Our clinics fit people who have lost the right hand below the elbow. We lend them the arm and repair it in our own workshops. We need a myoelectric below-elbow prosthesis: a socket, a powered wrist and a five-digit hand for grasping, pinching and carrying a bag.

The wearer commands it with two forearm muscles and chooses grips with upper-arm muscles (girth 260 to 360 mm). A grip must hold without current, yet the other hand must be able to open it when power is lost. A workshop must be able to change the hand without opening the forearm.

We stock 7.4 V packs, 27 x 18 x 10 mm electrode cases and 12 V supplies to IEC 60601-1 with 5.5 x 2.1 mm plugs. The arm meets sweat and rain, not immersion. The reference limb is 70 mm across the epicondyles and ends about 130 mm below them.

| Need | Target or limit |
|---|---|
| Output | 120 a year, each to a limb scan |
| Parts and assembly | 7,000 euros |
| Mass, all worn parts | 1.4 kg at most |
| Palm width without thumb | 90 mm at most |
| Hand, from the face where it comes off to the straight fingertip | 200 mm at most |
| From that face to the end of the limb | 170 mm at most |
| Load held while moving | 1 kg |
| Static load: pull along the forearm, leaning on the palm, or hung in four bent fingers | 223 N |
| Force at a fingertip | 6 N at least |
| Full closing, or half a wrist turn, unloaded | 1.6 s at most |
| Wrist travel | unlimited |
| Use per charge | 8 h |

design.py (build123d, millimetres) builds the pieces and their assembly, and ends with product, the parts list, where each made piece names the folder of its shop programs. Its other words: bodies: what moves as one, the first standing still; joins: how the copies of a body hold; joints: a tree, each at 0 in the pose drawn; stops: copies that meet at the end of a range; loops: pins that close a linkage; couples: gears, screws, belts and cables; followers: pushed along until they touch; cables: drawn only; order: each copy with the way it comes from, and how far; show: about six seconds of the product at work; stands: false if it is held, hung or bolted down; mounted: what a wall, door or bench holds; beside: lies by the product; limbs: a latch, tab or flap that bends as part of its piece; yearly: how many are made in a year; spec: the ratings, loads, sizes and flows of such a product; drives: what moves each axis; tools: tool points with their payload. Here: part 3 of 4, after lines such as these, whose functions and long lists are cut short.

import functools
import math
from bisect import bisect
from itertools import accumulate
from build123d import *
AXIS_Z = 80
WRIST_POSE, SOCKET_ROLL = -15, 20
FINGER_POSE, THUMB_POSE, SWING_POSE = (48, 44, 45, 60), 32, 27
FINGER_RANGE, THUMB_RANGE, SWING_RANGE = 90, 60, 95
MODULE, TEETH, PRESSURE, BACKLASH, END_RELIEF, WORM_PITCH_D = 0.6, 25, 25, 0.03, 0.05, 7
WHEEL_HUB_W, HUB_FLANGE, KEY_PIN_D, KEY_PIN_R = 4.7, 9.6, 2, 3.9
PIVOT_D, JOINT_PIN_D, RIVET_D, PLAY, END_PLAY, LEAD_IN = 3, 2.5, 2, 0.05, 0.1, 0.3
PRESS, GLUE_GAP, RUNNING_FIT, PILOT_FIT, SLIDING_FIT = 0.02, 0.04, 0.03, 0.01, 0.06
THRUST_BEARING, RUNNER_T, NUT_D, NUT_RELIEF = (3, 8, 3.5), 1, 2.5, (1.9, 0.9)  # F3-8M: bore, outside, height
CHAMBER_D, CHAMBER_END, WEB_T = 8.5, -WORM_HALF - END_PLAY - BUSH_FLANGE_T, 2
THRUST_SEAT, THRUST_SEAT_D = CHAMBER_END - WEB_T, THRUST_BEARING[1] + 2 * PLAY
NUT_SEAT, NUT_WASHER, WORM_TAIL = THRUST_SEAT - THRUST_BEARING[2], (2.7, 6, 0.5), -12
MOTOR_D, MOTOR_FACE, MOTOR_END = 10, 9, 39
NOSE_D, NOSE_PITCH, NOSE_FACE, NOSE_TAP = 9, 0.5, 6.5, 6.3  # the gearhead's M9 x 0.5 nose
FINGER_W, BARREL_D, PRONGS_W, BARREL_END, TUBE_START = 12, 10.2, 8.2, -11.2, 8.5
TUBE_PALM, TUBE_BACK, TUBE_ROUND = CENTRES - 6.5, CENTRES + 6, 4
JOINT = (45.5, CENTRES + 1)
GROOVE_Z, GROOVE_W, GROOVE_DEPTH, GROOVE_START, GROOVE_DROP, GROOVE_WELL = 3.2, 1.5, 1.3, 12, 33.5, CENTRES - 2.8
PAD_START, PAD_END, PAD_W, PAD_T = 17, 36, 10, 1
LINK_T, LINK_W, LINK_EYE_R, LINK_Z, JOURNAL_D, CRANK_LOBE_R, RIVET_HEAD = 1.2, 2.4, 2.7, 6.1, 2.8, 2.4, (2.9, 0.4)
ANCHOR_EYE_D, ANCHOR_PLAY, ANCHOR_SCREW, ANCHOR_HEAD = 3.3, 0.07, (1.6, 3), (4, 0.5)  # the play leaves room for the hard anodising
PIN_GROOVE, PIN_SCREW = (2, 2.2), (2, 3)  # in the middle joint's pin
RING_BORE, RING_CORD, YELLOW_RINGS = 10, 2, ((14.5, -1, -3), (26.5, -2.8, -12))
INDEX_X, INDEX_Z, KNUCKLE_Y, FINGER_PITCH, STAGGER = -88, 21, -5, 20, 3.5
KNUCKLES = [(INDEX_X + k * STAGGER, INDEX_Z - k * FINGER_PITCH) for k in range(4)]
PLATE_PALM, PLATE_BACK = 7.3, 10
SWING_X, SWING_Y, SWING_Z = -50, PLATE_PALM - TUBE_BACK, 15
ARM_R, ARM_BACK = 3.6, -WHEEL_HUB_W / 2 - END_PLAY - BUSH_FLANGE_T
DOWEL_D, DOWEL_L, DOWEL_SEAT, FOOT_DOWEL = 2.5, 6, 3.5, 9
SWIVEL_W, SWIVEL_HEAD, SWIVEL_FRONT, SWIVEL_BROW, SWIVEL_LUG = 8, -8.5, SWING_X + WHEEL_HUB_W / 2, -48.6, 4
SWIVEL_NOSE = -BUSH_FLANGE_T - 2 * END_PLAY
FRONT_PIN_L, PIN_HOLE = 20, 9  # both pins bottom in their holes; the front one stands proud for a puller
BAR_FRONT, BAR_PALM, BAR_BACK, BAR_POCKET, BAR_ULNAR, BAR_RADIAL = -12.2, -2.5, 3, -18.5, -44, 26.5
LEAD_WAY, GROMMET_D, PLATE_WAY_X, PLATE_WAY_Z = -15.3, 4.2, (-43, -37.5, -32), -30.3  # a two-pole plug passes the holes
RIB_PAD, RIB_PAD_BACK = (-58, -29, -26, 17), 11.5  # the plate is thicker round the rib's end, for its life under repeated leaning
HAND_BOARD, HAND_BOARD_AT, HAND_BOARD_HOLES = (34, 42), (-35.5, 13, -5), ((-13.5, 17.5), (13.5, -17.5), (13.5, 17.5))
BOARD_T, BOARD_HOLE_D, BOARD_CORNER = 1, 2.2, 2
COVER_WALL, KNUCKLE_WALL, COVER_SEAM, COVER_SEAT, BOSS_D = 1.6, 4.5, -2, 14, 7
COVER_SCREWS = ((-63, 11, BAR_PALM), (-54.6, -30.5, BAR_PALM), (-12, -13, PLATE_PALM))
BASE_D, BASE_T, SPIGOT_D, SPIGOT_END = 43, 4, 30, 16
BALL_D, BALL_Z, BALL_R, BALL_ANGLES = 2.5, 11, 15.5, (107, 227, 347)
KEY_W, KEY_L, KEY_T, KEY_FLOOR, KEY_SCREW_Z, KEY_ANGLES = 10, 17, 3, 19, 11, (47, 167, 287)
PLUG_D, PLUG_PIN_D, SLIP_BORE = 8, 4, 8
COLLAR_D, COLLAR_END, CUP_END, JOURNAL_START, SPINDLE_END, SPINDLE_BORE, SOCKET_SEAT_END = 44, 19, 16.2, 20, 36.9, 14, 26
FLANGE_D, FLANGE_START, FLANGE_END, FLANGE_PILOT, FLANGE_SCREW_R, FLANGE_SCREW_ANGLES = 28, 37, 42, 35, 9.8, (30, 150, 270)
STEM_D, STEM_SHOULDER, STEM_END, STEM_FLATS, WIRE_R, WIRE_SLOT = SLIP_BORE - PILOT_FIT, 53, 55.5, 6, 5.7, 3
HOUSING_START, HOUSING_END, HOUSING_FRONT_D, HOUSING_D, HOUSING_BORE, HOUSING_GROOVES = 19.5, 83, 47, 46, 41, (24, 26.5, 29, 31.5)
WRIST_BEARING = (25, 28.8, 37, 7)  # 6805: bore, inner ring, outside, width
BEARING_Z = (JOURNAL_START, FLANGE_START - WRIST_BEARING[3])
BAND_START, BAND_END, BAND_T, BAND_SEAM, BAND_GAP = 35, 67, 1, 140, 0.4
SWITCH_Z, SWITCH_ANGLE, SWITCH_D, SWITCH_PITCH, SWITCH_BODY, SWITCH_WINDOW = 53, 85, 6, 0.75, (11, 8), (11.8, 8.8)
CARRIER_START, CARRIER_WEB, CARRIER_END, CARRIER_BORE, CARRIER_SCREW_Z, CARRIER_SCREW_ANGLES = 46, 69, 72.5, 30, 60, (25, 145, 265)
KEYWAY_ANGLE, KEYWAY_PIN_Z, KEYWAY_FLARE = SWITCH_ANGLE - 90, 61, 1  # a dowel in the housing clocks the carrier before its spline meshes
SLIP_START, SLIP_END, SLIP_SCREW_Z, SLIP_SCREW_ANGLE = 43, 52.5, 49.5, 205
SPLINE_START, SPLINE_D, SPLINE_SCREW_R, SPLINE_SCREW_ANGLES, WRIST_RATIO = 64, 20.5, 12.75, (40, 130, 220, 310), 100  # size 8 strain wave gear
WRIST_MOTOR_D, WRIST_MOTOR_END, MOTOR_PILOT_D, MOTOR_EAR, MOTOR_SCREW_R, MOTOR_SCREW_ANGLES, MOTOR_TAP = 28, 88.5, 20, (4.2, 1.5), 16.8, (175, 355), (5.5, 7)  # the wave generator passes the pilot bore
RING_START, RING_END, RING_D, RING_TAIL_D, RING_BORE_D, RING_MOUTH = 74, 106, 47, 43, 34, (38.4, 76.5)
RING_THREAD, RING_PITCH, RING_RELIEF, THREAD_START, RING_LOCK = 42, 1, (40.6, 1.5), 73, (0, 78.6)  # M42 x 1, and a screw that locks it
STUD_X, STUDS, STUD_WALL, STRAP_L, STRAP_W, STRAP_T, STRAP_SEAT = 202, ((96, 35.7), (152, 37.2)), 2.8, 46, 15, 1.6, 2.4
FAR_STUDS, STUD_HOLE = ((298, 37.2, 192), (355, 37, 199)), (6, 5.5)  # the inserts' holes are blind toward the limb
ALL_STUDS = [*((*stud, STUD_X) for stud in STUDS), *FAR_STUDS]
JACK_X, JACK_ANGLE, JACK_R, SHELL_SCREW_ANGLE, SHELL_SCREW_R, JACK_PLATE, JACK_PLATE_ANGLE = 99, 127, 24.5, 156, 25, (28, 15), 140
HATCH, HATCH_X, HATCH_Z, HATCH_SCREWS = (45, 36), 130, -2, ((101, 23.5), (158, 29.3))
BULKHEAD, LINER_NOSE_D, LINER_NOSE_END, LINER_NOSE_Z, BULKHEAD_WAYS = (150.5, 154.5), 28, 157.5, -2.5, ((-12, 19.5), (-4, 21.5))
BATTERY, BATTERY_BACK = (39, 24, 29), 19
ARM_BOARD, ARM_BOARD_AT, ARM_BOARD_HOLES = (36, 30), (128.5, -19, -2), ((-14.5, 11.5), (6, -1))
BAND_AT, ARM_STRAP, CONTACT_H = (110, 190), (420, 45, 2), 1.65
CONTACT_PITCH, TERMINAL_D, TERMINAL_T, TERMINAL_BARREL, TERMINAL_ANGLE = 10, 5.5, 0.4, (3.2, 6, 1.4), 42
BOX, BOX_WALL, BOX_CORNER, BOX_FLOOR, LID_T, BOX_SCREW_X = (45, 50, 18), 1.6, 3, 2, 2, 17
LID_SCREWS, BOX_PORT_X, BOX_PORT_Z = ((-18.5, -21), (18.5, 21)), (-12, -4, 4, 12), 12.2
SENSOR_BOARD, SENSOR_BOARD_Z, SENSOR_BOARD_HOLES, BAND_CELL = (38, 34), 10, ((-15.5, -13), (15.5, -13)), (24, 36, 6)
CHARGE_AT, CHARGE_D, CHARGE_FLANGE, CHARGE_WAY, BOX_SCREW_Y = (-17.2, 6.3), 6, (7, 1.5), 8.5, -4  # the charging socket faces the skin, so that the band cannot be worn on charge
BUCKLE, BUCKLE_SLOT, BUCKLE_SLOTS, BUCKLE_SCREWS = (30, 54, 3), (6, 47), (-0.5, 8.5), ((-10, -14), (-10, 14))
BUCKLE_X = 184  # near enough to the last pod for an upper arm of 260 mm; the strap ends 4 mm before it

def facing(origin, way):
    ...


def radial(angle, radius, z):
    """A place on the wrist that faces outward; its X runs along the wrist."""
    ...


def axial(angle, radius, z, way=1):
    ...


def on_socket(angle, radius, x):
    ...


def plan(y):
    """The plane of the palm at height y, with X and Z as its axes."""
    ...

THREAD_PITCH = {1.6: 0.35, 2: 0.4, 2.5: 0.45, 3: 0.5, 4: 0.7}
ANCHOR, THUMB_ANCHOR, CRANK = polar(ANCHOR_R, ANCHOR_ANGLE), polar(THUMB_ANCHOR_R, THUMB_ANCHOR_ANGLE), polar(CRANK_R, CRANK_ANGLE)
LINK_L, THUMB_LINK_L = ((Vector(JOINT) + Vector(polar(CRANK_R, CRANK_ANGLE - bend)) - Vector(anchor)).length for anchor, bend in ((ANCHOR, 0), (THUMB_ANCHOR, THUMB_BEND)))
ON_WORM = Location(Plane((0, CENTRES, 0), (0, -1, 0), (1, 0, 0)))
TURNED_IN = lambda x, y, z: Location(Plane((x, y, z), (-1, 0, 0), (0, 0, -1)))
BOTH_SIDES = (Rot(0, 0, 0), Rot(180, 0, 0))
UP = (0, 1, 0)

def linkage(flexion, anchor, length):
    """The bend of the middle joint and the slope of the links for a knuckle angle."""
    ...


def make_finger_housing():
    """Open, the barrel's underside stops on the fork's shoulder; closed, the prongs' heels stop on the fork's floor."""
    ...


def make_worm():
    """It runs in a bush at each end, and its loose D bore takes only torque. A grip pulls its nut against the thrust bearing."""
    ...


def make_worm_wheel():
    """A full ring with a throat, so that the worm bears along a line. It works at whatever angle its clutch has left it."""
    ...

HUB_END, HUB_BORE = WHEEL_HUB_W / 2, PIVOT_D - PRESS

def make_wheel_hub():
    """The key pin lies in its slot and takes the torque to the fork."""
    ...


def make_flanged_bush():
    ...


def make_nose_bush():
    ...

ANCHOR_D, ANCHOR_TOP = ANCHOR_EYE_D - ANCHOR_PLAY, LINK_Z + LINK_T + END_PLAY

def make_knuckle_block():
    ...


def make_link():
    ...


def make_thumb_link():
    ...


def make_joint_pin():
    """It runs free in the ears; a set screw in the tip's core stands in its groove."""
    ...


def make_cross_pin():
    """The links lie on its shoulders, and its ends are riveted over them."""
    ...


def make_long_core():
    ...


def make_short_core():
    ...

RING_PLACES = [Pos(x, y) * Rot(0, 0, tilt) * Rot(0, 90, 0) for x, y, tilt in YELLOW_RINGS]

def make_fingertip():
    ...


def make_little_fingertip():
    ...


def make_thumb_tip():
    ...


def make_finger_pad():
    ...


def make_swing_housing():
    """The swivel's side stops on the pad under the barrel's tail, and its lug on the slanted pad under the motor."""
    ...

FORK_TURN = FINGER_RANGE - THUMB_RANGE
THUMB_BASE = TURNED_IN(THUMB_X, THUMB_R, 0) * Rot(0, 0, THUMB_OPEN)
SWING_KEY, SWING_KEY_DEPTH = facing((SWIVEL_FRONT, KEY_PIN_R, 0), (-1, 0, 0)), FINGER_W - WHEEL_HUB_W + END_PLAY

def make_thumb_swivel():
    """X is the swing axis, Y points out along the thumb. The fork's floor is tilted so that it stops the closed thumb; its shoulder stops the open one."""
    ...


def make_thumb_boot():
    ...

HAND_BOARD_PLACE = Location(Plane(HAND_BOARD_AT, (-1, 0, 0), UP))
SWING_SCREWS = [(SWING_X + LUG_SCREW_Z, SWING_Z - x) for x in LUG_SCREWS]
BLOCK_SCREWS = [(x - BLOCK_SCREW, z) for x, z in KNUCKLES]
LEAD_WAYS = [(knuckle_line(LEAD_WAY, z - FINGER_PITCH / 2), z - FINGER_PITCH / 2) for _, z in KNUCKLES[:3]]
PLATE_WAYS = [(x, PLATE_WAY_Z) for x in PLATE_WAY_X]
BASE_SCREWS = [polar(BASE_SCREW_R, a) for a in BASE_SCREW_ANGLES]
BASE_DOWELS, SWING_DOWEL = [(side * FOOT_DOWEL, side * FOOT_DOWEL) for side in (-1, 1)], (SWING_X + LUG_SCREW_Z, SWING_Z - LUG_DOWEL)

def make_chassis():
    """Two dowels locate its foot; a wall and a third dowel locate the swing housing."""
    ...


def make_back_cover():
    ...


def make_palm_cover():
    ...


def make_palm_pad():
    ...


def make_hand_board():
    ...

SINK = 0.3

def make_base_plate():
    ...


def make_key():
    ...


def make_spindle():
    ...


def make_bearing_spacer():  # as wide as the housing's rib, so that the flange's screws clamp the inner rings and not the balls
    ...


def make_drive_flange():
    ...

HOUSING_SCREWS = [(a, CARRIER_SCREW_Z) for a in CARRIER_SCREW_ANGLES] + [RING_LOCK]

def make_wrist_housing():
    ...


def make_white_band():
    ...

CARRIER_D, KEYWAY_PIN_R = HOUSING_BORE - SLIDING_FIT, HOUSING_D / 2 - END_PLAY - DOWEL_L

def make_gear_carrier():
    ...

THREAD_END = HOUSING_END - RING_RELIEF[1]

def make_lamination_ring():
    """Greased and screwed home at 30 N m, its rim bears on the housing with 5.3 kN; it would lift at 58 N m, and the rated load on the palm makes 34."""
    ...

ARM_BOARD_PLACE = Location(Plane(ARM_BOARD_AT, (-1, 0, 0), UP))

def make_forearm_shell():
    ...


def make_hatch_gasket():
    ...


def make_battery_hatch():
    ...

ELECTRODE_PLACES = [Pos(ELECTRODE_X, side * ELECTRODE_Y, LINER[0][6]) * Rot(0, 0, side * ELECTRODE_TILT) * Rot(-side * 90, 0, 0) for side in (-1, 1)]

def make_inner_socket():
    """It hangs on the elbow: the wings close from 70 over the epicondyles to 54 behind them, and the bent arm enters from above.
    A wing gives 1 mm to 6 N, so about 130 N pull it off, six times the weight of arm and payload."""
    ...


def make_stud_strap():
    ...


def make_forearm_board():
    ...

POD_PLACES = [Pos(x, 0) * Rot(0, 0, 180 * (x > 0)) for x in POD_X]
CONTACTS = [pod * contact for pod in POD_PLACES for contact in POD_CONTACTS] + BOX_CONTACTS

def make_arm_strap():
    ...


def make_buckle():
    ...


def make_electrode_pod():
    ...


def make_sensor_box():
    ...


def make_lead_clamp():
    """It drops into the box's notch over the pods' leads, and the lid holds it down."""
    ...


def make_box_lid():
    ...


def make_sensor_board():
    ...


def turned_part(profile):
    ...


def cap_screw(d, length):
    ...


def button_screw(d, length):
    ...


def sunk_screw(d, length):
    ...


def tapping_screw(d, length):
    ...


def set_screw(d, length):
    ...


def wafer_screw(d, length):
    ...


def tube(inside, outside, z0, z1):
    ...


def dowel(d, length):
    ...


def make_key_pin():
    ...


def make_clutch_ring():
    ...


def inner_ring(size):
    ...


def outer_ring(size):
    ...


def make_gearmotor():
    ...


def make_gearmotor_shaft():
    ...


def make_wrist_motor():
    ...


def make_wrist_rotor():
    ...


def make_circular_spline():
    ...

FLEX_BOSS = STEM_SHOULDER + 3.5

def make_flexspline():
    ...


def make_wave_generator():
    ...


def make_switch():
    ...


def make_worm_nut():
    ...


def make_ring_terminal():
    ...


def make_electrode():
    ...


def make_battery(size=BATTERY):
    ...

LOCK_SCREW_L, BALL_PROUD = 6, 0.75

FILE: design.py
def make_lock_screw():
    with BuildPart() as part:
        add(set_screw(4, LOCK_SCREW_L))
        with Locations((0, 0, BALL_D / 2 - BALL_PROUD - LOCK_SCREW_L)):
            Sphere(BALL_D / 2)
    return part.part


def grommet(wall, seat=GROMMET_D, bore=1.5):
    lip, d = 0.6, seat + 1
    return turned_part([(bore, -lip), (d, -lip), (d, 0), (seat, 0), (seat, wall), (d, wall), (d, wall + lip), (bore, wall + lip)])


def make_yellow_ring():
    with BuildPart() as part:
        Torus((RING_BORE + RING_CORD) / 2, RING_CORD / 2)
    return part.part


# ---------------------------------------------------------------- places
ARM = Pos(0, 0, AXIS_Z)
SOCKET, HAND = ARM * Rot(SOCKET_ROLL, 0, 0), ARM * Rot(WRIST_POSE, 0, 0)
WRIST, COUPLING = ARM * Location(Plane.YZ), HAND * Location(Plane.YZ)
SWIVEL = HAND * Pos(0, SWING_Y, SWING_Z) * Rot(SWING_POSE + 90, 0, 0)
SWING_DRIVE = HAND * Location(Plane((SWING_X, SWING_Y, SWING_Z), (0, 0, -1), (1, 0, 0)))

DIGITS = ("index", "middle", "ring", "little", "thumb")
FLEXION = (*FINGER_POSE, THUMB_POSE)
BASES = [HAND * TURNED_IN(x, KNUCKLE_Y, z) for x, z in KNUCKLES] + [SWIVEL * THUMB_BASE]
FOUR_BARS = [(ANCHOR, LINK_L)] * 4 + [(THUMB_ANCHOR, THUMB_LINK_L)]
ANCHORS = [base * Pos(*anchor) for base, (anchor, _) in zip(BASES, FOUR_BARS)]
PROXIMALS = [base * Rot(0, 0, -a) for base, a in zip(BASES, FLEXION)]
DISTALS = [p * Pos(*JOINT) * Rot(0, 0, -linkage(a, *bar)[0]) for p, a, bar in zip(PROXIMALS, FLEXION, FOUR_BARS)]

LINKS = [anchor * Rot(0, 0, linkage(a, *bar)[1]) for anchor, a, bar in zip(ANCHORS, FLEXION, FOUR_BARS)]
DRIVES = [*PROXIMALS, SWING_DRIVE]
WHEEL_ANGLES = (*FINGER_POSE, THUMB_POSE + FORK_TURN, SWING_POSE)
MOTORS = [drive * ON_WORM for drive in DRIVES]
WORMS = [motor * Rot(0, 0, TEETH * (a - 90)) for motor, a in zip(MOTORS, WHEEL_ANGLES)]
WHEELS = [drive * Rot(0, 0, a) for drive, a in zip(DRIVES, WHEEL_ANGLES)]
SWING_BUSHES = [SWING_DRIVE * Pos(0, 0, ARM_BACK), COUPLING * facing((SWING_Y, SWING_Z, 0), (0, 0, -1))]
STUD_PLACES = [SOCKET * on_socket(a, seat + STRAP_SEAT, STUD_X) for a, seat in STUDS]
FAR_STUD_PLACES = [SOCKET * on_socket(*stud) for stud in FAR_STUDS]
ON_BACK = lambda x, y, z: HAND * facing((x, y, z), UP)
SUNK_PLACES = [WRIST * radial(a, HOUSING_D / 2 - SINK, z) for a, z in HOUSING_SCREWS]
KEYWAY_PIN = WRIST * radial(KEYWAY_ANGLE, KEYWAY_PIN_R, KEYWAY_PIN_Z)
KEY_PLACES = [COUPLING * radial(a, KEY_FLOOR, 0) for a in KEY_ANGLES]
BALL_PLACES = [COUPLING * radial(a, BALL_R, BALL_Z) for a in BALL_ANGLES]
BAND = Pos(*BAND_AT, CONTACT_H)
ON_BAND = BAND * Pos(0, 0, ARM_STRAP[2])
BOX_SCREWS = [ON_BAND * Pos(*xy, z) for spots, z in ((SENSOR_BOARD_HOLES, SENSOR_BOARD_Z + BOARD_T), (LID_SCREWS, BOX[2] + LID_T)) for xy in spots]

if __name__ == "__main__":
    housing, block, worm, wheel, link, core = make_finger_housing(), make_knuckle_block(), make_worm(), make_worm_wheel(), make_link(), make_long_core()
    cross, pad, tip, key = make_cross_pin(), make_finger_pad(), make_fingertip(), make_key()
    motor, shaft = make_gearmotor(), make_gearmotor_shaft()
    copies = lambda piece, places: [place * piece for place in places]
    assembly = Compound(children=[
        SOCKET * make_forearm_shell(),  # Forearm shell-1
        SOCKET * make_inner_socket(),  # Inner socket-1
        SOCKET * make_battery_hatch(),  # Battery hatch-1
        SOCKET * make_stud_strap(),  # Stud strap-1
        *copies(button_screw(5, 10), STUD_PLACES),  # Stud
        *copies(button_screw(5, 8), FAR_STUD_PLACES),  # Far stud
        *copies(tube(5, 6, -5, 0), [SOCKET * on_socket(a, seat - STUD_WALL, x) for a, seat, x in ALL_STUDS]),  # Stud insert
        SOCKET * make_hatch_gasket(),  # Hatch gasket-1
        *copies(grommet(BULKHEAD[1] - BULKHEAD[0], GROMMET_D + 1, 1.2), [SOCKET * facing((BULKHEAD[0], y, z), (1, 0, 0)) for y, z in BULKHEAD_WAYS]),  # Bulkhead grommet
        *copies(make_electrode(), [SOCKET * place for place in ELECTRODE_PLACES]),  # Electrode
        SOCKET * Pos(HATCH_X, BATTERY_BACK, HATCH_Z) * make_battery(),  # Battery-1
        SOCKET * ARM_BOARD_PLACE * make_forearm_board(),  # Forearm board-1
        *copies(tube(2, 3, -4, 0), [SOCKET * ARM_BOARD_PLACE * Pos(*at) for at in ARM_BOARD_HOLES]),  # Board insert
        *copies(cap_screw(2, 5), [SOCKET * ARM_BOARD_PLACE * Pos(*at, BOARD_T) for at in ARM_BOARD_HOLES] + [HAND * HAND_BOARD_PLACE * Pos(*at, BOARD_T) for at in HAND_BOARD_HOLES]),  # Board screw
        SOCKET * on_socket(0, HATCH_SCREWS[1][1], HATCH_SCREWS[1][0]) * tube(3, 4, -5, 0),  # Hatch insert-1
        *copies(button_screw(3, 8), [SOCKET * on_socket(0, y + 2, x) for x, y in HATCH_SCREWS] + [SOCKET * on_socket(SHELL_SCREW_ANGLE, SHELL_SCREW_R + 0.5, JACK_X)]),  # Shell screw
        SOCKET * on_socket(SHELL_SCREW_ANGLE, SHELL_SCREW_R, JACK_X) * tube(3.2, 7, 0, 0.5),  # Shell washer-1
        SOCKET * on_socket(JACK_ANGLE, JACK_R, JACK_X) * turned_part([(0, -13), (6.5, -13), (6.5, -8), (8, -8), (8, 0), (10, 0), (10, 2), (5.6, 2), (5.6, -8), (2, -8), (2, 0), (0, 0)]),  # Charging socket-1
        WRIST * make_lamination_ring(),  # Lamination ring-1
        WRIST * make_wrist_housing(),  # Wrist housing-1
        WRIST * make_white_band(),  # White band-1
        WRIST * radial(SWITCH_ANGLE, HOUSING_D / 2, SWITCH_Z) * make_switch(),  # Main switch-1
        WRIST * make_gear_carrier(),  # Gear carrier-1
        *copies(sunk_screw(2.5, 5), SUNK_PLACES),  # Wrist screw
        WRIST * make_wrist_motor(),  # Wrist motor-1
        WRIST * make_wrist_rotor(),  # Wrist rotor-1
        WRIST * make_circular_spline(),  # Circular spline-1
        WRIST * make_wave_generator(),  # Wave generator-1
        COUPLING * make_flexspline(),  # Flexspline-1
        *copies(cap_screw(2, 8), [WRIST * axial(a, SPLINE_SCREW_R, SPLINE_START, -1) for a in SPLINE_SCREW_ANGLES]),  # Spline screw
        *copies(cap_screw(2, 6), [WRIST * axial(a, MOTOR_SCREW_R, CARRIER_END + MOTOR_EAR[1]) for a in MOTOR_SCREW_ANGLES]),  # Motor screw
        *copies(cap_screw(2.5, 22), [COUPLING * axial(a, FLANGE_SCREW_R, COLLAR_END, -1) for a in FLANGE_SCREW_ANGLES]),  # Drive screw
        COUPLING * Pos(0, 0, FLEX_BOSS) * cap_screw(3, 6),  # Flexspline screw-1
        WRIST * tube(14.1, CARRIER_BORE - 0.04, SLIP_START, SLIP_END),  # Slip ring stator-1
        COUPLING * tube(STEM_D + GLUE_GAP, 14, SLIP_START, SLIP_END),  # Slip ring rotor-1
        WRIST * radial(SLIP_SCREW_ANGLE, (CARRIER_BORE - 0.04) / 2 + 5, SLIP_SCREW_Z) * set_screw(3, 5),  # Slip ring screw-1
        *copies(outer_ring(WRIST_BEARING), [WRIST * Pos(0, 0, z) for z in BEARING_Z]),  # Wrist bearing outer
        *copies(inner_ring(WRIST_BEARING), [WRIST * Pos(0, 0, z) for z in BEARING_Z]),  # Wrist bearing inner
        COUPLING * make_spindle(),  # Spindle-1
        COUPLING * make_bearing_spacer(),  # Bearing spacer-1
        COUPLING * make_drive_flange(),  # Drive flange-1
        *copies(key, KEY_PLACES),  # Key
        *copies(sunk_screw(2.5, 6), [place * Pos(KEY_SCREW_Z, 0, KEY_T) for place in KEY_PLACES]),  # Key screw
        *copies(make_lock_screw(), [place * Pos(0, 0, LOCK_SCREW_L + BALL_PROUD - BALL_D / 2) for place in BALL_PLACES]),  # Lock screw
        COUPLING * turned_part([(PLUG_PIN_D + PLAY, CUP_END), (PLUG_D, CUP_END), (PLUG_D, SOCKET_SEAT_END), (0, SOCKET_SEAT_END), (0, CUP_END + 8), (PLUG_PIN_D + PLAY, CUP_END + 8)]),  # Coaxial socket-1
        COUPLING * turned_part([(0, 4), (PLUG_D, 4), (PLUG_D, SPIGOT_END), (PLUG_PIN_D, SPIGOT_END), (PLUG_PIN_D, SPIGOT_END + 7), (PLUG_PIN_D - 1, SPIGOT_END + 7.5), (0, SPIGOT_END + 7.5)]),  # Coaxial plug-1
        COUPLING * make_base_plate(),  # Base plate-1
        *copies(cap_screw(3, 10), [COUPLING * Pos(*at, 5) for at in BASE_SCREWS] + [ON_BACK(x, BAR_BACK, z) for x, z in BLOCK_SCREWS]),  # Chassis screw
        HAND * make_chassis(),  # Chassis-1
        *copies(dowel(DOWEL_D, DOWEL_L), [COUPLING * Pos(*at, DOWEL_SEAT - DOWEL_L) for at in BASE_DOWELS] + [ON_BACK(SWING_DOWEL[0], PLATE_PALM - DOWEL_SEAT, SWING_DOWEL[1]), KEYWAY_PIN]),  # Dowel
        *copies(tube(1.5, GROMMET_D, BAR_PALM - 0.5, BAR_BACK + 0.5), [ON_BACK(x, 0, z) for x, z in LEAD_WAYS]),  # Lead bush
        *copies(grommet(PLATE_BACK - PLATE_PALM), [ON_BACK(x, PLATE_PALM, z) for x, z in PLATE_WAYS]),  # Plate grommet
        HAND * HAND_BOARD_PLACE * make_hand_board(),  # Hand board-1
        HAND * make_back_cover(),  # Back cover-1
        HAND * make_palm_cover(),  # Palm cover-1
        HAND * make_palm_pad(),  # Palm pad-1
        *copies(tube(2.5, 3.5, -4, 0), [ON_BACK(x, y, z) for x, z, y in COVER_SCREWS]),  # Cover insert
        *copies(button_screw(2.5, 20), [ON_BACK(x, COVER_SEAT, z) for x, z, _ in COVER_SCREWS[:2]]),  # Cover screw
        ON_BACK(COVER_SCREWS[2][0], COVER_SEAT, COVER_SCREWS[2][1]) * button_screw(2.5, 10),  # Short cover screw-1
        SWING_DRIVE * make_swing_housing(),  # Swing housing-1
        *copies(sunk_screw(2.5, 10), [ON_BACK(x, RIB_PAD_BACK, z) for x, z in SWING_SCREWS]),  # Swing screw
        SWIVEL * make_thumb_swivel(),  # Thumb swivel-1
        SWIVEL * make_thumb_boot(),  # Thumb boot-1
        SWIVEL * facing((SWIVEL_FRONT + PIN_HOLE, 0, 0), (-1, 0, 0)) * dowel(PIVOT_D, FRONT_PIN_L),  # Swing pin-1
        *copies(block, BASES[:4]),  # Knuckle block
        *copies(housing, PROXIMALS),  # Finger housing
        *copies(pad, [p * Location(plan(TUBE_PALM)) for p in PROXIMALS]),  # Finger pad
        *copies(motor, MOTORS),  # Gearmotor
        *copies(shaft, WORMS),  # Gearmotor shaft
        *copies(worm, WORMS),  # Worm
        *copies(make_nose_bush(), MOTORS),  # Nose bush
        *copies(make_flanged_bush(), [m * Pos(0, 0, CHAMBER_END) for m in MOTORS] + SWING_BUSHES),  # Flanged bush
        *copies(tube(THRUST_BEARING[0] + 0.2, THRUST_BEARING[1], NUT_SEAT + RUNNER_T, THRUST_SEAT), MOTORS),  # Thrust bearing race
        *copies(tube(THRUST_BEARING[0], THRUST_BEARING[1] - 0.2, NUT_SEAT, NUT_SEAT + RUNNER_T), WORMS),  # Thrust bearing runner
        *copies(tube(*NUT_WASHER[:2], 0, NUT_WASHER[2]), [place * facing((0, 0, NUT_SEAT), (0, 0, -1)) for place in WORMS]),  # Worm washer
        *copies(make_worm_nut(), [place * facing((0, 0, NUT_SEAT - NUT_WASHER[2]), (0, 0, -1)) for place in WORMS]),  # Worm nut
        *copies(wheel, WHEELS),  # Worm wheel
        *copies(make_clutch_ring(), WHEELS),  # Clutch ring
        *copies(make_wheel_hub(), WHEELS),  # Wheel hub
        *copies(make_key_pin(), [place * Pos(-KEY_PIN_R, 0, z) for place, z in zip(WHEELS, [-FINGER_W / 2] * 5 + [END_PLAY - HUB_END])]),  # Key pin
        *copies(dowel(PIVOT_D, FINGER_W), [base * Pos(0, 0, -FINGER_W / 2) for base in BASES] + [SWIVEL * facing((SWIVEL_NOSE - PIN_HOLE, 0, 0), (1, 0, 0))]),  # Pivot pin
        *copies(make_joint_pin(), DISTALS),  # Joint pin
        *copies(set_screw(*PIN_SCREW), [place * facing((0, PIN_GROOVE[0] / 2 + PIN_SCREW[1], 0), UP) for place in DISTALS]),  # Joint pin screw
        *copies(wafer_screw(*ANCHOR_SCREW), [place * side * Pos(0, 0, ANCHOR_TOP) for place in ANCHORS for side in BOTH_SIDES]),  # Anchor screw
        *copies(link, [place * side * Pos(0, 0, LINK_Z) for place in LINKS[:4] for side in BOTH_SIDES]),  # Link
        *copies(make_thumb_link(), [LINKS[4] * side * Pos(0, 0, LINK_Z) for side in BOTH_SIDES]),  # Thumb link
        *copies(cross, [place * Pos(length, 0) for place, (_, length) in zip(LINKS, FOUR_BARS)]),  # Cross pin
        *copies(core, DISTALS[:3]),  # Long core
        *copies(make_short_core(), DISTALS[3:]),  # Short core
        *copies(tip, DISTALS[:3]),  # Fingertip
        DISTALS[3] * make_little_fingertip(),  # Little fingertip-1
        DISTALS[4] * make_thumb_tip(),  # Thumb tip-1
        *copies(make_yellow_ring(), [DISTALS[3] * place for place in RING_PLACES]),  # Yellow ring
        BAND * make_arm_strap(),  # Arm strap-1
        ON_BAND * Pos(BUCKLE_X, 0) * make_buckle(),  # Buckle-1
        *copies(button_screw(3, 5), [BAND * facing((BUCKLE_X + x, y, 0), (0, 0, -1)) for x, y in BUCKLE_SCREWS]),  # Buckle screw
        *copies(make_electrode_pod(), [ON_BAND * place for place in POD_PLACES]),  # Electrode pod
        *copies(tube(3, 4, -4, 0), [ON_BAND * place * facing((0, 0, TERMINAL_T), (0, 0, -1)) for place in CONTACTS]),  # Contact insert
        *copies(make_ring_terminal(), [ON_BAND * place for place in CONTACTS[:-1]]),  # Ring terminal
        *copies(button_screw(3, 6), [BAND * place * Rot(180, 0, 0) for place in CONTACTS]),  # Contact screw
        ON_BAND * make_sensor_box(),  # Sensor box-1
        ON_BAND * Pos(*CHARGE_AT) * turned_part([(0, 0), (CHARGE_D, 0), (CHARGE_D, BOX_FLOOR), (CHARGE_FLANGE[0], BOX_FLOOR), (CHARGE_FLANGE[0], BOX_FLOOR + CHARGE_FLANGE[1]), (0, BOX_FLOOR + CHARGE_FLANGE[1])]),  # Magnetic socket-1
        ON_BAND * make_lead_clamp(),  # Lead clamp-1
        ON_BAND * Pos(0, 0, BOX[2]) * make_box_lid(),  # Box lid-1
        ON_BAND * Pos(0, 0, SENSOR_BOARD_Z) * make_sensor_board(),  # Sensor board-1
        ON_BAND * Pos(0, BAND_CELL[1] / 2, BOX_FLOOR + BAND_CELL[2] / 2) * make_battery(BAND_CELL),  # Band cell-1
        *copies(tapping_screw(2.2, 6.5), BOX_SCREWS),  # Box screw
    ])


# ---------------------------------------------------------------- product
def at(place, *point):
    return [round(v, 4) for v in (place * Pos(*point)).position]


def way(place, *vector):
    return [round(b - a, 6) for a, b in zip(place.position, (place * Pos(*vector)).position)]


def named(piece, *numbers):
    return [f"{piece}-{n}" for n in numbers]


def thread(d, pitch, place, start, end, male=False):
    return {"male": male, "d": d, "pitch": pitch, "from": at(place, 0, 0, start), "to": at(place, 0, 0, end)}


def put(names, place=None, vector=(0, 0, 1), travel=25):
    step = {"put": [names] if isinstance(names, str) else names}
    return step if place is None else {**step, "from": way(place, *vector), "travel": travel}


def each(piece, first, places, vector=(0, 0, 1), travel=20):
    return [put(f"{piece}-{first + k}", place, vector, travel) for k, place in enumerate(places)]


def hinge(name, on, moves, place, axis, limits=None):
    return {"name": name, "type": "hinge", "on": on, "moves": moves, "at": at(place, 0, 0, 0), "axis": way(place, *axis), **({"range": limits} if limits else {})}


def lead(d, colour, *points):
    return {"d": d, "finish": f"{colour} rubber", "through": [[name, at(place, *point), way(place, *Vector(heading).normalized())] for name, place, point, heading in points]}


BLACK, BRIGHT, NYLON, RUBBER = "black anodised", "aluminium", "#1b1b1d plastic", "black rubber"
AL6, AL7 = "aluminium 6061-T6", "aluminium 7075-T6"
MADE = {
    "Forearm shell": ("PA12", "#262624 paint"), "Inner socket": ("PA12", "#222325 paint"), "Battery hatch": ("PA12", "#262624 paint"), "Stud strap": ("PA12", "#3a3b3d plastic"),
    "Lamination ring": (AL6, BRIGHT), "Wrist housing": (AL6, BLACK), "White band": ("ABS", "#ece8e2 plastic"), "Gear carrier": (AL6, BRIGHT), "Spindle": (AL7, BLACK),
    "Bearing spacer": (AL7, BRIGHT), "Drive flange": (AL7, BRIGHT), "Key": (AL6, BRIGHT), "Base plate": (AL7, BRIGHT), "Chassis": (AL7, BLACK), "Back cover": ("PA12", NYLON), "Palm cover": ("PA12", NYLON),
    "Palm pad": ("rubber", RUBBER), "Swing housing": (AL7, BLACK), "Thumb swivel": (AL7, BLACK), "Thumb boot": ("rubber", RUBBER), "Knuckle block": (AL7, BLACK),
    "Finger housing": (AL7, BLACK), "Finger pad": ("rubber", RUBBER), "Worm": ("stainless steel 420", "stainless steel"), "Worm wheel": ("phosphor bronze", "bronze"),
    "Nose bush": ("phosphor bronze", "bronze"), "Flanged bush": ("phosphor bronze", "bronze"), "Wheel hub": ("stainless steel 303", "stainless steel"), "Joint pin": ("stainless steel 303", "stainless steel"),
    "Cross pin": ("stainless steel 304", "stainless steel"), "Link": ("alloy steel 42CrMo4", "blackened steel"), "Thumb link": ("alloy steel 42CrMo4", "blackened steel"),
    "Long core": (AL7, BLACK), "Short core": (AL7, BLACK), "Fingertip": ("rubber", RUBBER), "Little fingertip": ("rubber", RUBBER), "Thumb tip": ("rubber", RUBBER),
    "Hand board": ("FR4", "green plastic"), "Forearm board": ("FR4", "green plastic"), "Sensor board": ("FR4", "green plastic"), "Hatch gasket": ("foam", RUBBER), "Lead clamp": ("PA12", "#c9ccd2 plastic"),
    "Arm strap": ("fabric", "#14202f fabric"), "Buckle": ("stainless steel 304", "stainless steel"), "Electrode pod": ("PA12", "#1d3357 plastic"), "Sensor box": ("PA12", "#15213a plastic"), "Box lid": ("PA12", "#2c4a86 plastic"),
}
STANDARD = {
    "Stud": "ISO7380 M5x10", "Far stud": "ISO7380 M5x8", "Stud insert": "INSERT M5x5", "Board insert": "INSERT M2x4", "Board screw": "ISO4762 M2x5", "Hatch insert": "INSERT M3x5",
    "Shell screw": "ISO7380 M3x8", "Shell washer": "ISO7089 M3", "Charging socket": "JACK 5.5x2.1", "Wrist screw": "ISO10642 M2.5x5", "Key screw": "ISO10642 M2.5x6", "Spline screw": "ISO4762 M2x8",
    "Motor screw": "ISO4762 M2x6", "Drive screw": "ISO4762 M2.5x22", "Flexspline screw": "ISO4762 M3x6", "Slip ring screw": "ISO4026 M3x5", "Wrist bearing outer": "BEARING 6805", "Wrist bearing inner": "BEARING 6805",
    "Chassis screw": "ISO4762 M3x10", "Cover insert": "INSERT M2.5x4", "Cover screw": "ISO7380 M2.5x20",
    "Short cover screw": "ISO7380 M2.5x10", "Swing screw": "ISO10642 M2.5x10", "Swing pin": "ISO2338 3x20", "Dowel": "ISO2338 2.5x6", "Worm nut": "ISO4032 M2.5", "Worm washer": "ISO7089 M2.5",
    "Pivot pin": "ISO2338 3x12", "Joint pin screw": "ISO4026 M2x3", "Yellow ring": "ORING 10x2", "Contact insert": "INSERT M3x4", "Contact screw": "ISO7380 M3x6", "Box screw": "TAPPING 2.2x6.5",
    "Buckle screw": "ISO7380 M3x5",
}
GEARMOTOR = "coreless DC gear motor 10 mm, 7.4 V 1.2 W, 18000 rpm, 2.6 mNm and 0.65 A at stall, planetary head 64:1"
WRIST_MOTOR = "flat DC motor 28 x 16, 7.4 V 2 W, 2400 rpm, 28 mNm and 1.2 A at stall, with a spring-applied holding brake of 30 mNm, 0.2 A"
REDUCER, SLIP_RING, THRUST = "strain wave reducer set, size 8, 100:1", "pancake slip ring 8 x 30, two ways of 3 A and one for data", "thrust ball bearing F3-8M, 3 x 8 x 3.5, 590 N static"
UNITS = {
    "Gearmotor": (GEARMOTOR, "steel", "steel", 11.5), "Gearmotor shaft": (GEARMOTOR, "steel", "steel", 0.2), "Wrist motor": (WRIST_MOTOR, "steel", "steel", 46), "Wrist rotor": (WRIST_MOTOR, "steel", "copper", 16),
    "Circular spline": (REDUCER, "steel", "steel", 14), "Flexspline": (REDUCER, "steel", "steel", 7), "Wave generator": (REDUCER, "steel", "steel", 10),
    "Slip ring stator": (SLIP_RING, "PA6", "black plastic", 10), "Slip ring rotor": (SLIP_RING, "PA6", "brass", 4),
    "Thrust bearing race": (THRUST, "steel", "steel", 0.6), "Thrust bearing runner": (THRUST, "steel", "steel", 0.3), "Ring terminal": ("crimp ring terminal M3", "brass", "brass", 0.1),
    "Coaxial plug": ("coaxial wrist plug, 3 ways of 3 A", "PA6", "brass", 2), "Coaxial socket": ("coaxial wrist socket, 3 ways of 3 A, with a keyed plug at its back", "PA6", "black plastic", 1.5),
    "Main switch": ("latching slide switch 30 V 0.3 A, M6 x 0.75 bush", "PA6", "#2b2f7a plastic", 2), "Electrode": ("myoelectrode with amplifier 27 x 18 x 10, 7.4 V 3 mA", "ABS", "grey plastic", 4.5),
    "Lock screw": ("ball-ended set screw M4 x 6, ball 2.5", "steel", "blackened steel", 0.4), "Anchor screw": ("wafer head screw M1.6 x 3, head 4 x 0.5", "stainless steel 304", "stainless steel", 0.08),
    "Clutch ring": ("tolerance ring 10 x 4 for a 9 mm shaft, slips at 2.6 N m", "stainless spring steel 301", "stainless steel", 0.2),
    "Key pin": ("coiled spring pin ISO 8748 2 x 12, 3.5 kN in double shear", "stainless steel 420", "stainless steel", 0.22),
    "Lead bush": ("slit silicone cable bush 1.5 x 4.2", "silicone", RUBBER, 0.1), "Plate grommet": ("slit silicone grommet 1.5 x 4.2, groove 2.7", "silicone", RUBBER, 0.06),
    "Bulkhead grommet": ("slit silicone grommet 1.2 x 5.2, groove 4", "silicone", RUBBER, 0.13),
    "Battery": ("lithium-polymer battery 2S 7.4 V 1000 mAh, 8 A, with protection and balancing board and thermistor", "ABS", "#2f56a8 plastic", 56),
    "Magnetic socket": ("sealed magnetic charging socket 6 mm, two poles, 5 V 1 A", "PA6", "black plastic", 0.6),
    "Band cell": ("lithium-polymer cell 3.7 V 500 mAh, with protection board and thermistor", "ABS", "grey plastic", 11),
}
pieces = {name: {"folder": name.lower().replace(" ", "_"), "material": material, "finish": finish} for name, (material, finish) in MADE.items()}
pieces |= {name: {"bought": size} for name, size in STANDARD.items()}
pieces |= {name: dict(zip(("bought", "material", "finish", "grams"), unit)) for name, unit in UNITS.items()}
for name in ("Stud", "Far stud", "Worm nut", "Worm washer", "Shell screw", "Shell washer", "Charging socket", "Key screw", "Contact screw", "Buckle screw"):
    pieces[name]["finish"] = "stainless steel"
pieces["White band"]["flexible"] = True  # split, so that it springs over the housing and comes off for the screws under it
pieces["Cross pin"]["set"] = True
pieces["Yellow ring"]["finish"] = "#d9bc2a plastic"
pieces["Gearmotor"]["threads"] = [thread(NOSE_D, NOSE_PITCH, Pos(), MOTOR_FACE, NOSE_FACE, True)]
pieces["Main switch"]["threads"] = [thread(SWITCH_D, SWITCH_PITCH, Pos(), 0, -4, True)]
pieces["Lock screw"]["threads"] = [thread(4, THREAD_PITCH[4], Pos(), 0, -LOCK_SCREW_L, True)]
pieces["Anchor screw"]["threads"] = [thread(ANCHOR_SCREW[0], THREAD_PITCH[ANCHOR_SCREW[0]], Pos(), 0, -ANCHOR_SCREW[1], True)]
pieces["Lamination ring"]["threads"] = [thread(RING_THREAD, RING_PITCH, Pos(), THREAD_END, RING_START, True)]
pieces["Wrist housing"]["threads"] = [thread(RING_THREAD, RING_PITCH, Pos(), HOUSING_END, THREAD_START)]
pieces["Worm"]["threads"] = [thread(NUT_D, THREAD_PITCH[NUT_D], Pos(), NUT_SEAT - NUT_RELIEF[1], WORM_TAIL, True)]

DRIVE_FIXED, DRIVE_TURNING = ("Gearmotor", "Nose bush", "Flanged bush", "Thrust bearing race"), ("Worm", "Gearmotor shaft", "Thrust bearing runner", "Worm washer", "Worm nut")
WHEEL_SET = ("Worm wheel", "Clutch ring", "Wheel hub", "Pivot pin", "Key pin")  # the wheel stands still on its fork until the clutch slips
bodies = {
    "socket": ["Forearm shell-1"],
    "wrist rotor": ["Wrist rotor-1", "Wave generator-1"],
    "hand": [*(f"{n}-1" for n in ("Spindle", "Bearing spacer", "Drive flange", "Flexspline", "Flexspline screw", "Slip ring rotor", "Coaxial socket", "Coaxial plug", "Base plate", "Chassis", "Hand board", "Back cover", "Palm cover", "Palm pad", "Short cover screw", "Swing housing")),
             *(f"{n}-{k}" for n in ("Key", "Key screw", "Lock screw", "Cover insert", "Lead bush", "Plate grommet", "Dowel", "Drive screw") for k in (1, 2, 3)), *(f"{n}-{k}" for n in ("Knuckle block", *WHEEL_SET) for k in (1, 2, 3, 4)),
             *named("Wrist bearing inner", 1, 2), *named("Chassis screw", *range(1, 8)), *named("Board screw", 3, 4, 5), *named("Cover screw", 1, 2), *named("Swing screw", 1, 2),
             *named("Anchor screw", *range(1, 9)), *named("Flanged bush", 7, 8), *(f"{piece}-6" for piece in DRIVE_FIXED)],
    "thumb base": ["Thumb swivel-1", "Thumb boot-1", "Swing pin-1", *(f"{n}-{k}" for n in WHEEL_SET for k in (5, 6)), *named("Anchor screw", 9, 10)],
    "swing worm": [f"{piece}-6" for piece in DRIVE_TURNING],
}
# Speeds are those without load, as the motors' sheets give them; at the rated torque a drive runs at 54 % of that.
KNUCKLE_DRIVE = {"rated": 0.45, "peak": 0.98, "speed": 67, "brake": True}
joints = [hinge("wrist", "socket", "hand", WRIST * Pos(0, 0, BEARING_Z[0] + 3.5), (0, 0, 1)), hinge("wrist rotor", "socket", "wrist rotor", WRIST * Pos(0, 0, CARRIER_END), (0, 0, 1)),
          hinge("thumb swing", "hand", "thumb base", SWING_DRIVE, (0, 0, 1), [-SWING_POSE, SWING_RANGE - SWING_POSE]), hinge("swing worm", "hand", "swing worm", MOTORS[5], (0, 0, 1))]

couples = [{"follows": "wrist rotor", "drive": "wrist", "ratio": -WRIST_RATIO, "between": ["Wave generator-1", "Flexspline-1"], "unit": True},
           {"follows": "swing worm", "drive": "thumb swing", "ratio": TEETH, "between": ["Worm-6", "Worm wheel-6"]}]
drives = [{"joint": "wrist", "by": ["Wrist motor-1", "Wrist rotor-1"], "rated": 0.8, "peak": 1.7, "speed": 144, "brake": True}, {"joint": "thumb swing", "by": ["Gearmotor-6", "Gearmotor shaft-6"], **KNUCKLE_DRIVE}]
stops = [{"joint": "thumb swing", "at": end - SWING_POSE, "between": ["Thumb swivel-1", "Swing housing-1"]} for end in (0, SWING_RANGE)]
# Glue is epoxy on the ring and the band's socket, contact cement on tips and boot, and a retaining compound that lets go with hand tools on round seats.
# Every screw in metal is fitted with medium thread locker; the lock screws, which are undone to change the hand, have a nylon patch.
joins = [["Lamination ring-1", "Forearm shell-1", "glue"], ["Battery-1", "Battery hatch-1", "glue"], ["Hatch gasket-1", "Forearm shell-1", "glue"], ["Palm pad-1", "Palm cover-1", "glue"], ["Thumb boot-1", "Thumb swivel-1", "glue"],
         ["Hatch insert-1", "Forearm shell-1", "press"], ["Wave generator-1", "Wrist rotor-1", "glue"], ["Slip ring rotor-1", "Drive flange-1", "glue"], ["Coaxial socket-1", "Spindle-1", "glue"], ["Coaxial plug-1", "Base plate-1", "glue"],
         ["Swing pin-1", "Thumb swivel-1", "press"], ["Pivot pin-6", "Thumb swivel-1", "press"], ["Swing pin-1", "Wheel hub-6", "press"], ["Key pin-6", "Thumb swivel-1", "press"], ["Flanged bush-7", "Swing housing-1", "press"], ["Flanged bush-8", "Base plate-1", "press"],
         *([f"Dowel-{k}", f"{seat}-1", "press"] for k, seat in enumerate(("Base plate", "Base plate", "Swing housing", "Wrist housing"), 1)), *([f"Lead bush-{k}", "Chassis-1", "press"] for k in (1, 2, 3)),
         *([f"Stud insert-{k}", "Inner socket-1", "press"] for k in (1, 2, 3, 4)), *([f"Cover insert-{k}", "Palm cover-1", "press"] for k in (1, 2, 3)), *([f"Board insert-{k}", "Forearm shell-1", "press"] for k in (1, 2)),
         *([f"Electrode-{k}", "Inner socket-1", "glue"] for k in (1, 2)), *([f"Wrist bearing outer-{k}", "Wrist housing-1", "press"] for k in (1, 2)), *([f"Wrist bearing inner-{k}", "Spindle-1", "press"] for k in (1, 2)),
         ["Band cell-1", "Sensor box-1", "glue"], ["Magnetic socket-1", "Sensor box-1", "glue"], *([f"Contact insert-{k}", f"Electrode pod-{(k + 1) // 2}" if k < 9 else "Sensor box-1", "press"] for k in range(1, 11))]
TIPS, CORES = [*named("Fingertip", 1, 2, 3), "Little fingertip-1", "Thumb tip-1"], named("Long core", 1, 2, 3) + named("Short core", 1, 2)
HOUSINGS, FORKS = [*named("Finger housing", 1, 2, 3, 4, 5), "Swing housing-1"], [*named("Knuckle block", 1, 2, 3, 4), "Thumb swivel-1"]
loops, order = [], []


def drive_steps(n):
    """Nose bush and worm are stacked on the upright gearmotor, in plain view, and the housing is screwed down over them."""
    motor, housing = MOTORS[n - 1], HOUSINGS[n - 1]
    joins.extend([[f"Flanged bush-{n}", housing, "press"], [f"Worm nut-{n}", f"Worm-{n}", "glue"], *([f"{piece}-{n}", housing, "glue"] for piece in ("Nose bush", "Gearmotor", "Thrust bearing race"))])
    joins.extend([f"Clutch ring-{n}", f"{piece}-{n}", "press"] for piece in ("Wheel hub", "Worm wheel"))
    order.append({"group": f"clutch {n}", "steps": [put(f"Wheel hub-{n}"), *(put(f"{piece}-{n}", WHEELS[n - 1], travel=10) for piece in ("Clutch ring", "Worm wheel"))]})
    order.append({"group": f"cartridge {n}", "steps": [put([f"Gearmotor-{n}", f"Gearmotor shaft-{n}"]), *(put(f"{piece}-{n}", motor, (0, 0, -1)) for piece in ("Nose bush", "Worm"))]})
    return [put(housing), put(f"Flanged bush-{n}", motor, travel=60), put(f"@cartridge {n}", motor, travel=65),
            put([f"Thrust bearing race-{n}", f"Thrust bearing runner-{n}"], motor, (0, 0, -1)), *(put(f"{piece}-{n}", motor, (0, 0, -1)) for piece in ("Worm washer", "Worm nut"))]


for k, digit in enumerate(DIGITS):
    n, pair, root = k + 1, (2 * k + 1, 2 * k + 2), "thumb base" if digit == "thumb" else "hand"
    base, proximal, distal, flexion = BASES[k], PROXIMALS[k], DISTALS[k], FLEXION[k]
    links = named("Thumb link", 1, 2) if digit == "thumb" else named("Link", *pair)
    ends = [-flexion, (THUMB_RANGE if digit == "thumb" else FINGER_RANGE) - flexion]
    bodies |= {digit: [f"{piece}-{n}" for piece in ("Finger housing", "Finger pad", *DRIVE_FIXED)],
               f"{digit} worm": [f"{piece}-{n}" for piece in DRIVE_TURNING],
               f"{digit} links": [*links, f"Cross pin-{n}"],
               f"{digit} tip": [CORES[k], TIPS[k], f"Joint pin-{n}", f"Joint pin screw-{n}", *named("Yellow ring", 1, 2) * (digit == "little")]}
    joints += [hinge(digit, root, digit, base, (0, 0, -1), ends), hinge(f"{digit} worm", digit, f"{digit} worm", MOTORS[k], (0, 0, 1)),
               hinge(f"{digit} tip", digit, f"{digit} tip", distal, (0, 0, -1)), hinge(f"{digit} links", root, f"{digit} links", LINKS[k], (0, 0, -1))]
    stops += [{"joint": digit, "at": end, "between": [HOUSINGS[k], FORKS[k]]} for end in ends]
    loops.append({"between": [f"{digit} links", f"{digit} tip"], "at": at(distal, *CRANK, 0), "axis": way(distal, 0, 0, 1)})
    couples.append({"follows": f"{digit} worm", "drive": digit, "ratio": TEETH, "between": [f"Worm-{n}", f"Worm wheel-{n}"]})
    drives.append({"joint": digit, "by": [f"Gearmotor-{n}", f"Gearmotor shaft-{n}"], **KNUCKLE_DRIVE})
    joins += [[f"Pivot pin-{n}", f"Wheel hub-{n}", "press"], [f"Key pin-{n}", FORKS[k], "press"], [f"Finger pad-{n}", HOUSINGS[k], "glue"], [TIPS[k], CORES[k], "glue"], *([f"Cross pin-{n}", link, "stake"] for link in links)]
    order.append({"group": digit, "steps": [
        *drive_steps(n), put(f"Finger pad-{n}", proximal, (0, -1, 0), 10), put(f"@clutch {n}", proximal, (0, -1, 0), 20), put(FORKS[k], *((SWIVEL, (0, -1, 0), 40) if digit == "thumb" else (base, (-1, 0, 0), 30))),
        put([f"Pivot pin-{n}", f"Key pin-{n}"], base), put(CORES[k], distal, (1, 0, 0)), put(f"Joint pin-{n}", base), put(f"Joint pin screw-{n}", distal, UP), put(f"Cross pin-{n}", base),
        *(put(link, base * side, travel=20) for link, side in zip(links, BOTH_SIDES)), *each("Anchor screw", pair[0], [base * side for side in BOTH_SIDES]), put(TIPS[k], distal, (1, 0, 0), 30),
        *each("Yellow ring", 1, [distal * place for place in RING_PLACES] * (digit == "little"), travel=30), *each("Key pin", 6, [SWIVEL * SWING_KEY] * (digit == "thumb"))]})

swing_steps = drive_steps(6)
order += [
    {"group": "thumb unit", "steps": [
        *swing_steps, put("Flanged bush-7", SWING_DRIVE, travel=15), put("Dowel-3", HAND, UP), put("@clutch 6", SWING_DRIVE, (0, -1, 0)), put("@thumb", HAND, (1, 0, 0), 100),
        put("Swing pin-1", HAND, (-1, 0, 0)), put("Pivot pin-6", HAND, (1, 0, 0)), put("Thumb boot-1", HAND, (1, 0, 0), 70)]},
    {"group": "base", "steps": [put("Base plate-1"), put(["Flanged bush-8", *named("Dowel", 1, 2)], HAND, (-1, 0, 0)), put("Coaxial plug-1", COUPLING)]},
    {"group": "palm", "steps": [put("Palm cover-1"), put(named("Cover insert", 1, 2, 3), HAND, UP, 30), put("Palm pad-1", HAND, (0, -1, 0))]},
    {"group": "hand", "steps": [
        put("Chassis-1"), put("@thumb unit", HAND, (0, -1, 0), 50), put(named("Swing screw", 1, 2), HAND, UP), put("@base", COUPLING), put(named("Chassis screw", 1, 2, 3), COUPLING, travel=30),
        *(put(f"@{digit}", HAND, (-1, 0, 0), 40) for digit in DIGITS[:4]), put(named("Chassis screw", 4, 5, 6, 7), HAND, UP),
        put([*named("Lead bush", 1, 2, 3), *named("Plate grommet", 1, 2, 3)], HAND, UP), put("Hand board-1", HAND, UP), put(named("Board screw", 3, 4, 5), HAND, UP),
        put("@palm", HAND, (0, -1, 0), 90), put("Back cover-1", HAND, UP, 40), put([*named("Cover screw", 1, 2), "Short cover screw-1"], HAND, UP, 35)]},
    {"group": "flange", "steps": [put("Drive flange-1"), put(["Slip ring stator-1", "Slip ring rotor-1"], WRIST)]},
    {"group": "carrier", "steps": [put("Gear carrier-1"), put("Circular spline-1", WRIST, (0, 0, -1), 30), put(named("Spline screw", 1, 2, 3, 4), WRIST, (0, 0, -1), 35)]},
    {"group": "wrist motor", "steps": [put(["Wrist motor-1", "Wrist rotor-1"]), put("Wave generator-1", WRIST, (0, 0, -1))]},
    # The slip ring's lead hangs out through the spindle and is plugged to the coaxial socket there. The wave generator goes into the flexspline last.
    {"group": "wrist", "steps": [
        put("Wrist housing-1"), put(["Wrist bearing outer-1", "Wrist bearing inner-1"], WRIST, (0, 0, -1)), put("Spindle-1", WRIST, (0, 0, -1)), put("Bearing spacer-1", WRIST, travel=60), put(["Wrist bearing outer-2", "Wrist bearing inner-2"], WRIST, travel=60),
        put("@flange", WRIST, travel=55), put(named("Drive screw", 1, 2, 3), WRIST, (0, 0, -1), 45), put("Coaxial socket-1", WRIST, (0, 0, -1), 30), put("Flexspline-1", WRIST, travel=35), put("Flexspline screw-1", WRIST, travel=40),
        put("Main switch-1", WRIST * radial(SWITCH_ANGLE, 0, 0)), put("Dowel-4", KEYWAY_PIN), put("@carrier", WRIST, travel=45), *each("Wrist screw", 1, SUNK_PLACES[:3]), put("Slip ring screw-1", WRIST * radial(SLIP_SCREW_ANGLE, 0, 0)),
        put("@wrist motor", WRIST), put(named("Motor screw", 1, 2), WRIST), put("Lamination ring-1", WRIST, travel=35), put("Wrist screw-4", SUNK_PLACES[3]),
        put("White band-1", WRIST * radial(BAND_SEAM + 180, 0, 0), travel=60), *each("Key", 1, KEY_PLACES), *each("Key screw", 1, KEY_PLACES)]},
    {"group": "liner", "steps": [put("Inner socket-1"), *each("Stud insert", 1, STUD_PLACES + FAR_STUD_PLACES),
                                *({"put": [f"Electrode-{k}"], "path": [way(SOCKET * place, 0, 0, -12), way(SOCKET, 170, 0, 0)]} for k, place in enumerate(ELECTRODE_PLACES, 1))]},
    {"group": "hatch", "steps": [put("Battery hatch-1"), put("Battery-1", SOCKET, (0, -1, 0))]},
    put("Forearm shell-1"), put([*named("Board insert", 1, 2), "Hatch insert-1"], SOCKET, UP, 60), put("@wrist", WRIST, (0, 0, -1), 30), put("Charging socket-1", SOCKET * on_socket(JACK_ANGLE, 0, 0)),
    *(put(name, SOCKET * on_socket(SHELL_SCREW_ANGLE, 0, 0)) for name in ("Shell washer-1", "Shell screw-3")), put(named("Bulkhead grommet", 1, 2), SOCKET, (1, 0, 0), 140),
    put("@liner", SOCKET, (1, 0, 0), 140), put("Stud strap-1", SOCKET * on_socket((STUDS[0][0] + STUDS[1][0]) / 2, 0, 0)), *each("Stud", 1, STUD_PLACES), *each("Far stud", 1, FAR_STUD_PLACES),
    # All leads hang out of the hatch while the board goes in, and are then plugged in from above.
    put("Forearm board-1", SOCKET, UP, 60), put(named("Board screw", 1, 2), SOCKET, UP, 60), put("Hatch gasket-1", SOCKET, UP, 45), put("@hatch", SOCKET, UP, 45), put(named("Shell screw", 1, 2), SOCKET, UP),
    put("@hand", WRIST, (0, 0, -1), 30), *each("Lock screw", 1, BALL_PLACES),
    {"group": "box", "steps": [
        put("Sensor box-1"), put(named("Contact insert", 9, 10), BAND, (0, 0, -1)), put(["Band cell-1", "Magnetic socket-1"], BAND), put("Sensor board-1", BAND), put(named("Box screw", 1, 2), BAND), put("Ring terminal-9", BAND, (0, 0, -1))]},
    *({"group": f"pod {k}", "steps": [put(f"Electrode pod-{k}"), *(put(named(piece, 2 * k - 1, 2 * k), BAND, (0, 0, -1)) for piece in ("Contact insert", "Ring terminal"))]} for k in (1, 2, 3, 4)),
    {"group": "band", "steps": [put("Arm strap-1"), put("Buckle-1", BAND), put("@box", BAND), *(put(f"@pod {k}", BAND) for k in (1, 2, 3, 4)), put([*named("Contact screw", *range(1, 11)), *named("Buckle screw", 1, 2)], BAND, (0, 0, -1)),
                               put("Lead clamp-1", BAND), put("Box lid-1", BAND), put(named("Box screw", 3, 4), BAND)]},
    put("@band", BAND, UP, 30),
]

# Sockets on the hand's board: where along which edge. On the forearm's, which is plugged from above through the hatch: place, turn, and the height at which the lead leaves. Only the two electrodes' are alike.
HAND_PLUGS = {"index": ("+x", 10.5), "middle": ("+x", 2.8), "ring": ("+x", -9.5), "little": ("-y", 7), "thumb swing": ("-y", 0.5), "thumb": ("-y", -6), "wrist": ("-x", 5)}
ARM_PLUGS = {"battery": (1.2, -9.9, 180, 7), "switch": (12.9, 0.2, 0, 4.5), "charger": (-9.4, -9.6, 0, 3.5), "slip ring": (12.8, -9, 270, 7), "motor": (12.9, 7.2, 90, 3.5), "medial": (-7.2, 10.6, 0, 4.5), "lateral": (0, 10.6, 0, 4.5)}


def hand_plug(name):
    edge, along = HAND_PLUGS[name]
    sign, across = int(edge[0] + "1"), edge[1] == "x"
    return ("hand", HAND * HAND_BOARD_PLACE, (sign * HAND_BOARD[0] / 2, along, BOARD_T + 1.2) if across else (along, sign * HAND_BOARD[1] / 2, BOARD_T + 1.2), (-sign, 0, 0) if across else (0, -sign, 0))


def arm_plug(name, heading=(0, -1, 0), pole=0):
    x, y, _, high = ARM_PLUGS[name]
    return in_socket(tuple((ARM_BOARD_PLACE * Pos(x + pole, y, BOARD_T + high)).position), heading)


in_hand = lambda point, heading: ("hand", HAND, point, heading)
in_socket = lambda point, heading: ("socket", SOCKET, point, heading)
in_duct = lambda radius, side, z, heading=(1, 0, 0): ("socket", WRIST * radial(SWITCH_ANGLE, 0, 0), (z, side, radius), heading)
on_band = lambda point, heading, place=Pos(): ("socket", ON_BAND * place, point, heading)
LEAD_D, WRIST_LEAD_D, LEAD_Y, LEAD_Z = 1, 2.4, TUBE_PALM + GROOVE_DEPTH / 2, FINGER_W / 2 + 0.8
POLES = (("red", -1), ("white", 0), ("black", 1))
PACK_OUTLET = (((BATTERY_BACK - BATTERY[1], -11), (0, -1, 0)), ((-9.8, -16), (0, 0, -1)), ((-5, -21), UP), ((2, -21.5), (0, 1, -0.1)))  # under the pack, so that the lead follows it through the hatch
PACK_LOOP = (((136, 12, -24), (-1, 0, 0)), ((120, 11.5, -22.5), (-1, 0, 0)), ((115.5, 7, -22.5), (0, -1, 0)), ((120, 2.5, -23), (1, 0, -0.1)), ((136, 4.5, -25.5), (1, 0, 0)), ((140.5, 0, -25.5), (0, -1, 0)), ((136, -4.5, -25.5), (-1, 0, 0)))
PACK_BEND = (128, -6.5, -20)
SERVICE_LOOPS = {  # long enough to hang out of the hatch
    "slip ring": (((106, 7, 12.5), (1, 0, 0.2)), ((117, 7.5, 16.5), (1, 0, 0.2)), ((131, 7.5, 17), (1, 0, 0)), ((139.3, 0, 17), (0, -1, 0)), ((131, -7.5, 14), (-1, 0, -0.45)), ((115.7, -7, -2), (0, 0, -1))),
    "switch": (((106, 3, 14.5), (1, -0.1, 0.15)), ((127, 3, 22), (1, 0, 0.1)), ((132, -1.5, 22), (0, -1, 0)), ((127, -6, 21), (-1, -0.1, -0.3)), ((112.5, -9.5, 6), (0, 0, -1))),
    "motor": (((106, -11, 1), (1, 0, -0.4)), ((122, -11, -4.5), (1, 0, -0.1)), ((138, -12, -8), (1, 0, 0)), ((144.5, -12, -1.5), (0, 0, 1)), ((138, -12, 5), (-1, 0, 0)), ((121.5, -11, 5.2), (-1, -0.1, 0))),
    "charger": (((107.5, -2, -8), (0.1, 0, -1)), ((114, -7, -23), (1, -0.3, -0.3)), ((141, -9, -28), (1, 0, 0)), ((146, -11, -23.5), (0, -0.3, 1)), ((141.5, -11, -16.5), (-0.7, 0, 0.7))),
    "medial": (((144, -8, 12), (0, 0.3, -1)), ((144, -6.5, -6), (0, 0, -1)), ((139.8, -6.5, -10.2), (-1, 0, 0)), ((135.7, -6.5, -6), (0, 0, 1)), ((135.7, -7.5, 4), (0, -0.3, 1))),
    "lateral": (((142, 3, 24), (-0.5, 1, 0)), ((134, 9.5, 22), (-1, 0, 0)), ((121, 9.5, 20.5), (-1, 0, 0)), ((114, 0, 21), (0, -1, 0)), ((122, -9, 19.5), (1, -0.3, -0.2)), ((128.5, -10.5, 14), (0, -0.2, -1)))}
NOSE_COIL_R, NOSE_COIL_X = (18.5, 20.2), (161, 159.3)
TERMINAL_END = (TERMINAL_BARREL[1], 0, TERMINAL_BARREL[2] / 2 + 0.1)


def along_finger(k):
    """From the motor's terminals along the groove under the pad, and out to the finger's side."""
    points = (((MOTOR_END - 0.7, GROOVE_WELL - 0.7, GROOVE_Z), (-0.6, -0.8, 0)), ((GROOVE_DROP + 0.5, LEAD_Y, GROOVE_Z), (-1, 0, 0)), ((PAD_START, LEAD_Y, GROOVE_Z), (-1, 0, 0)), ((GROOVE_START + 1, 3.6, GROOVE_Z + 0.4), (-0.75, -0.55, 0.35)))
    return [(DIGITS[k], PROXIMALS[k], *p) for p in points]


def past_knuckle(k):
    """Beside the fork and across the pivot's axis, where the lead keeps its length and lies clear of teeth and grip."""
    return [(DIGITS[k], PROXIMALS[k], (6, 0.3, LEAD_Z), (-1, -0.1, 0)), ("hand", BASES[k], (-6, -0.5, LEAD_Z), (-1, -0.2, 0))]
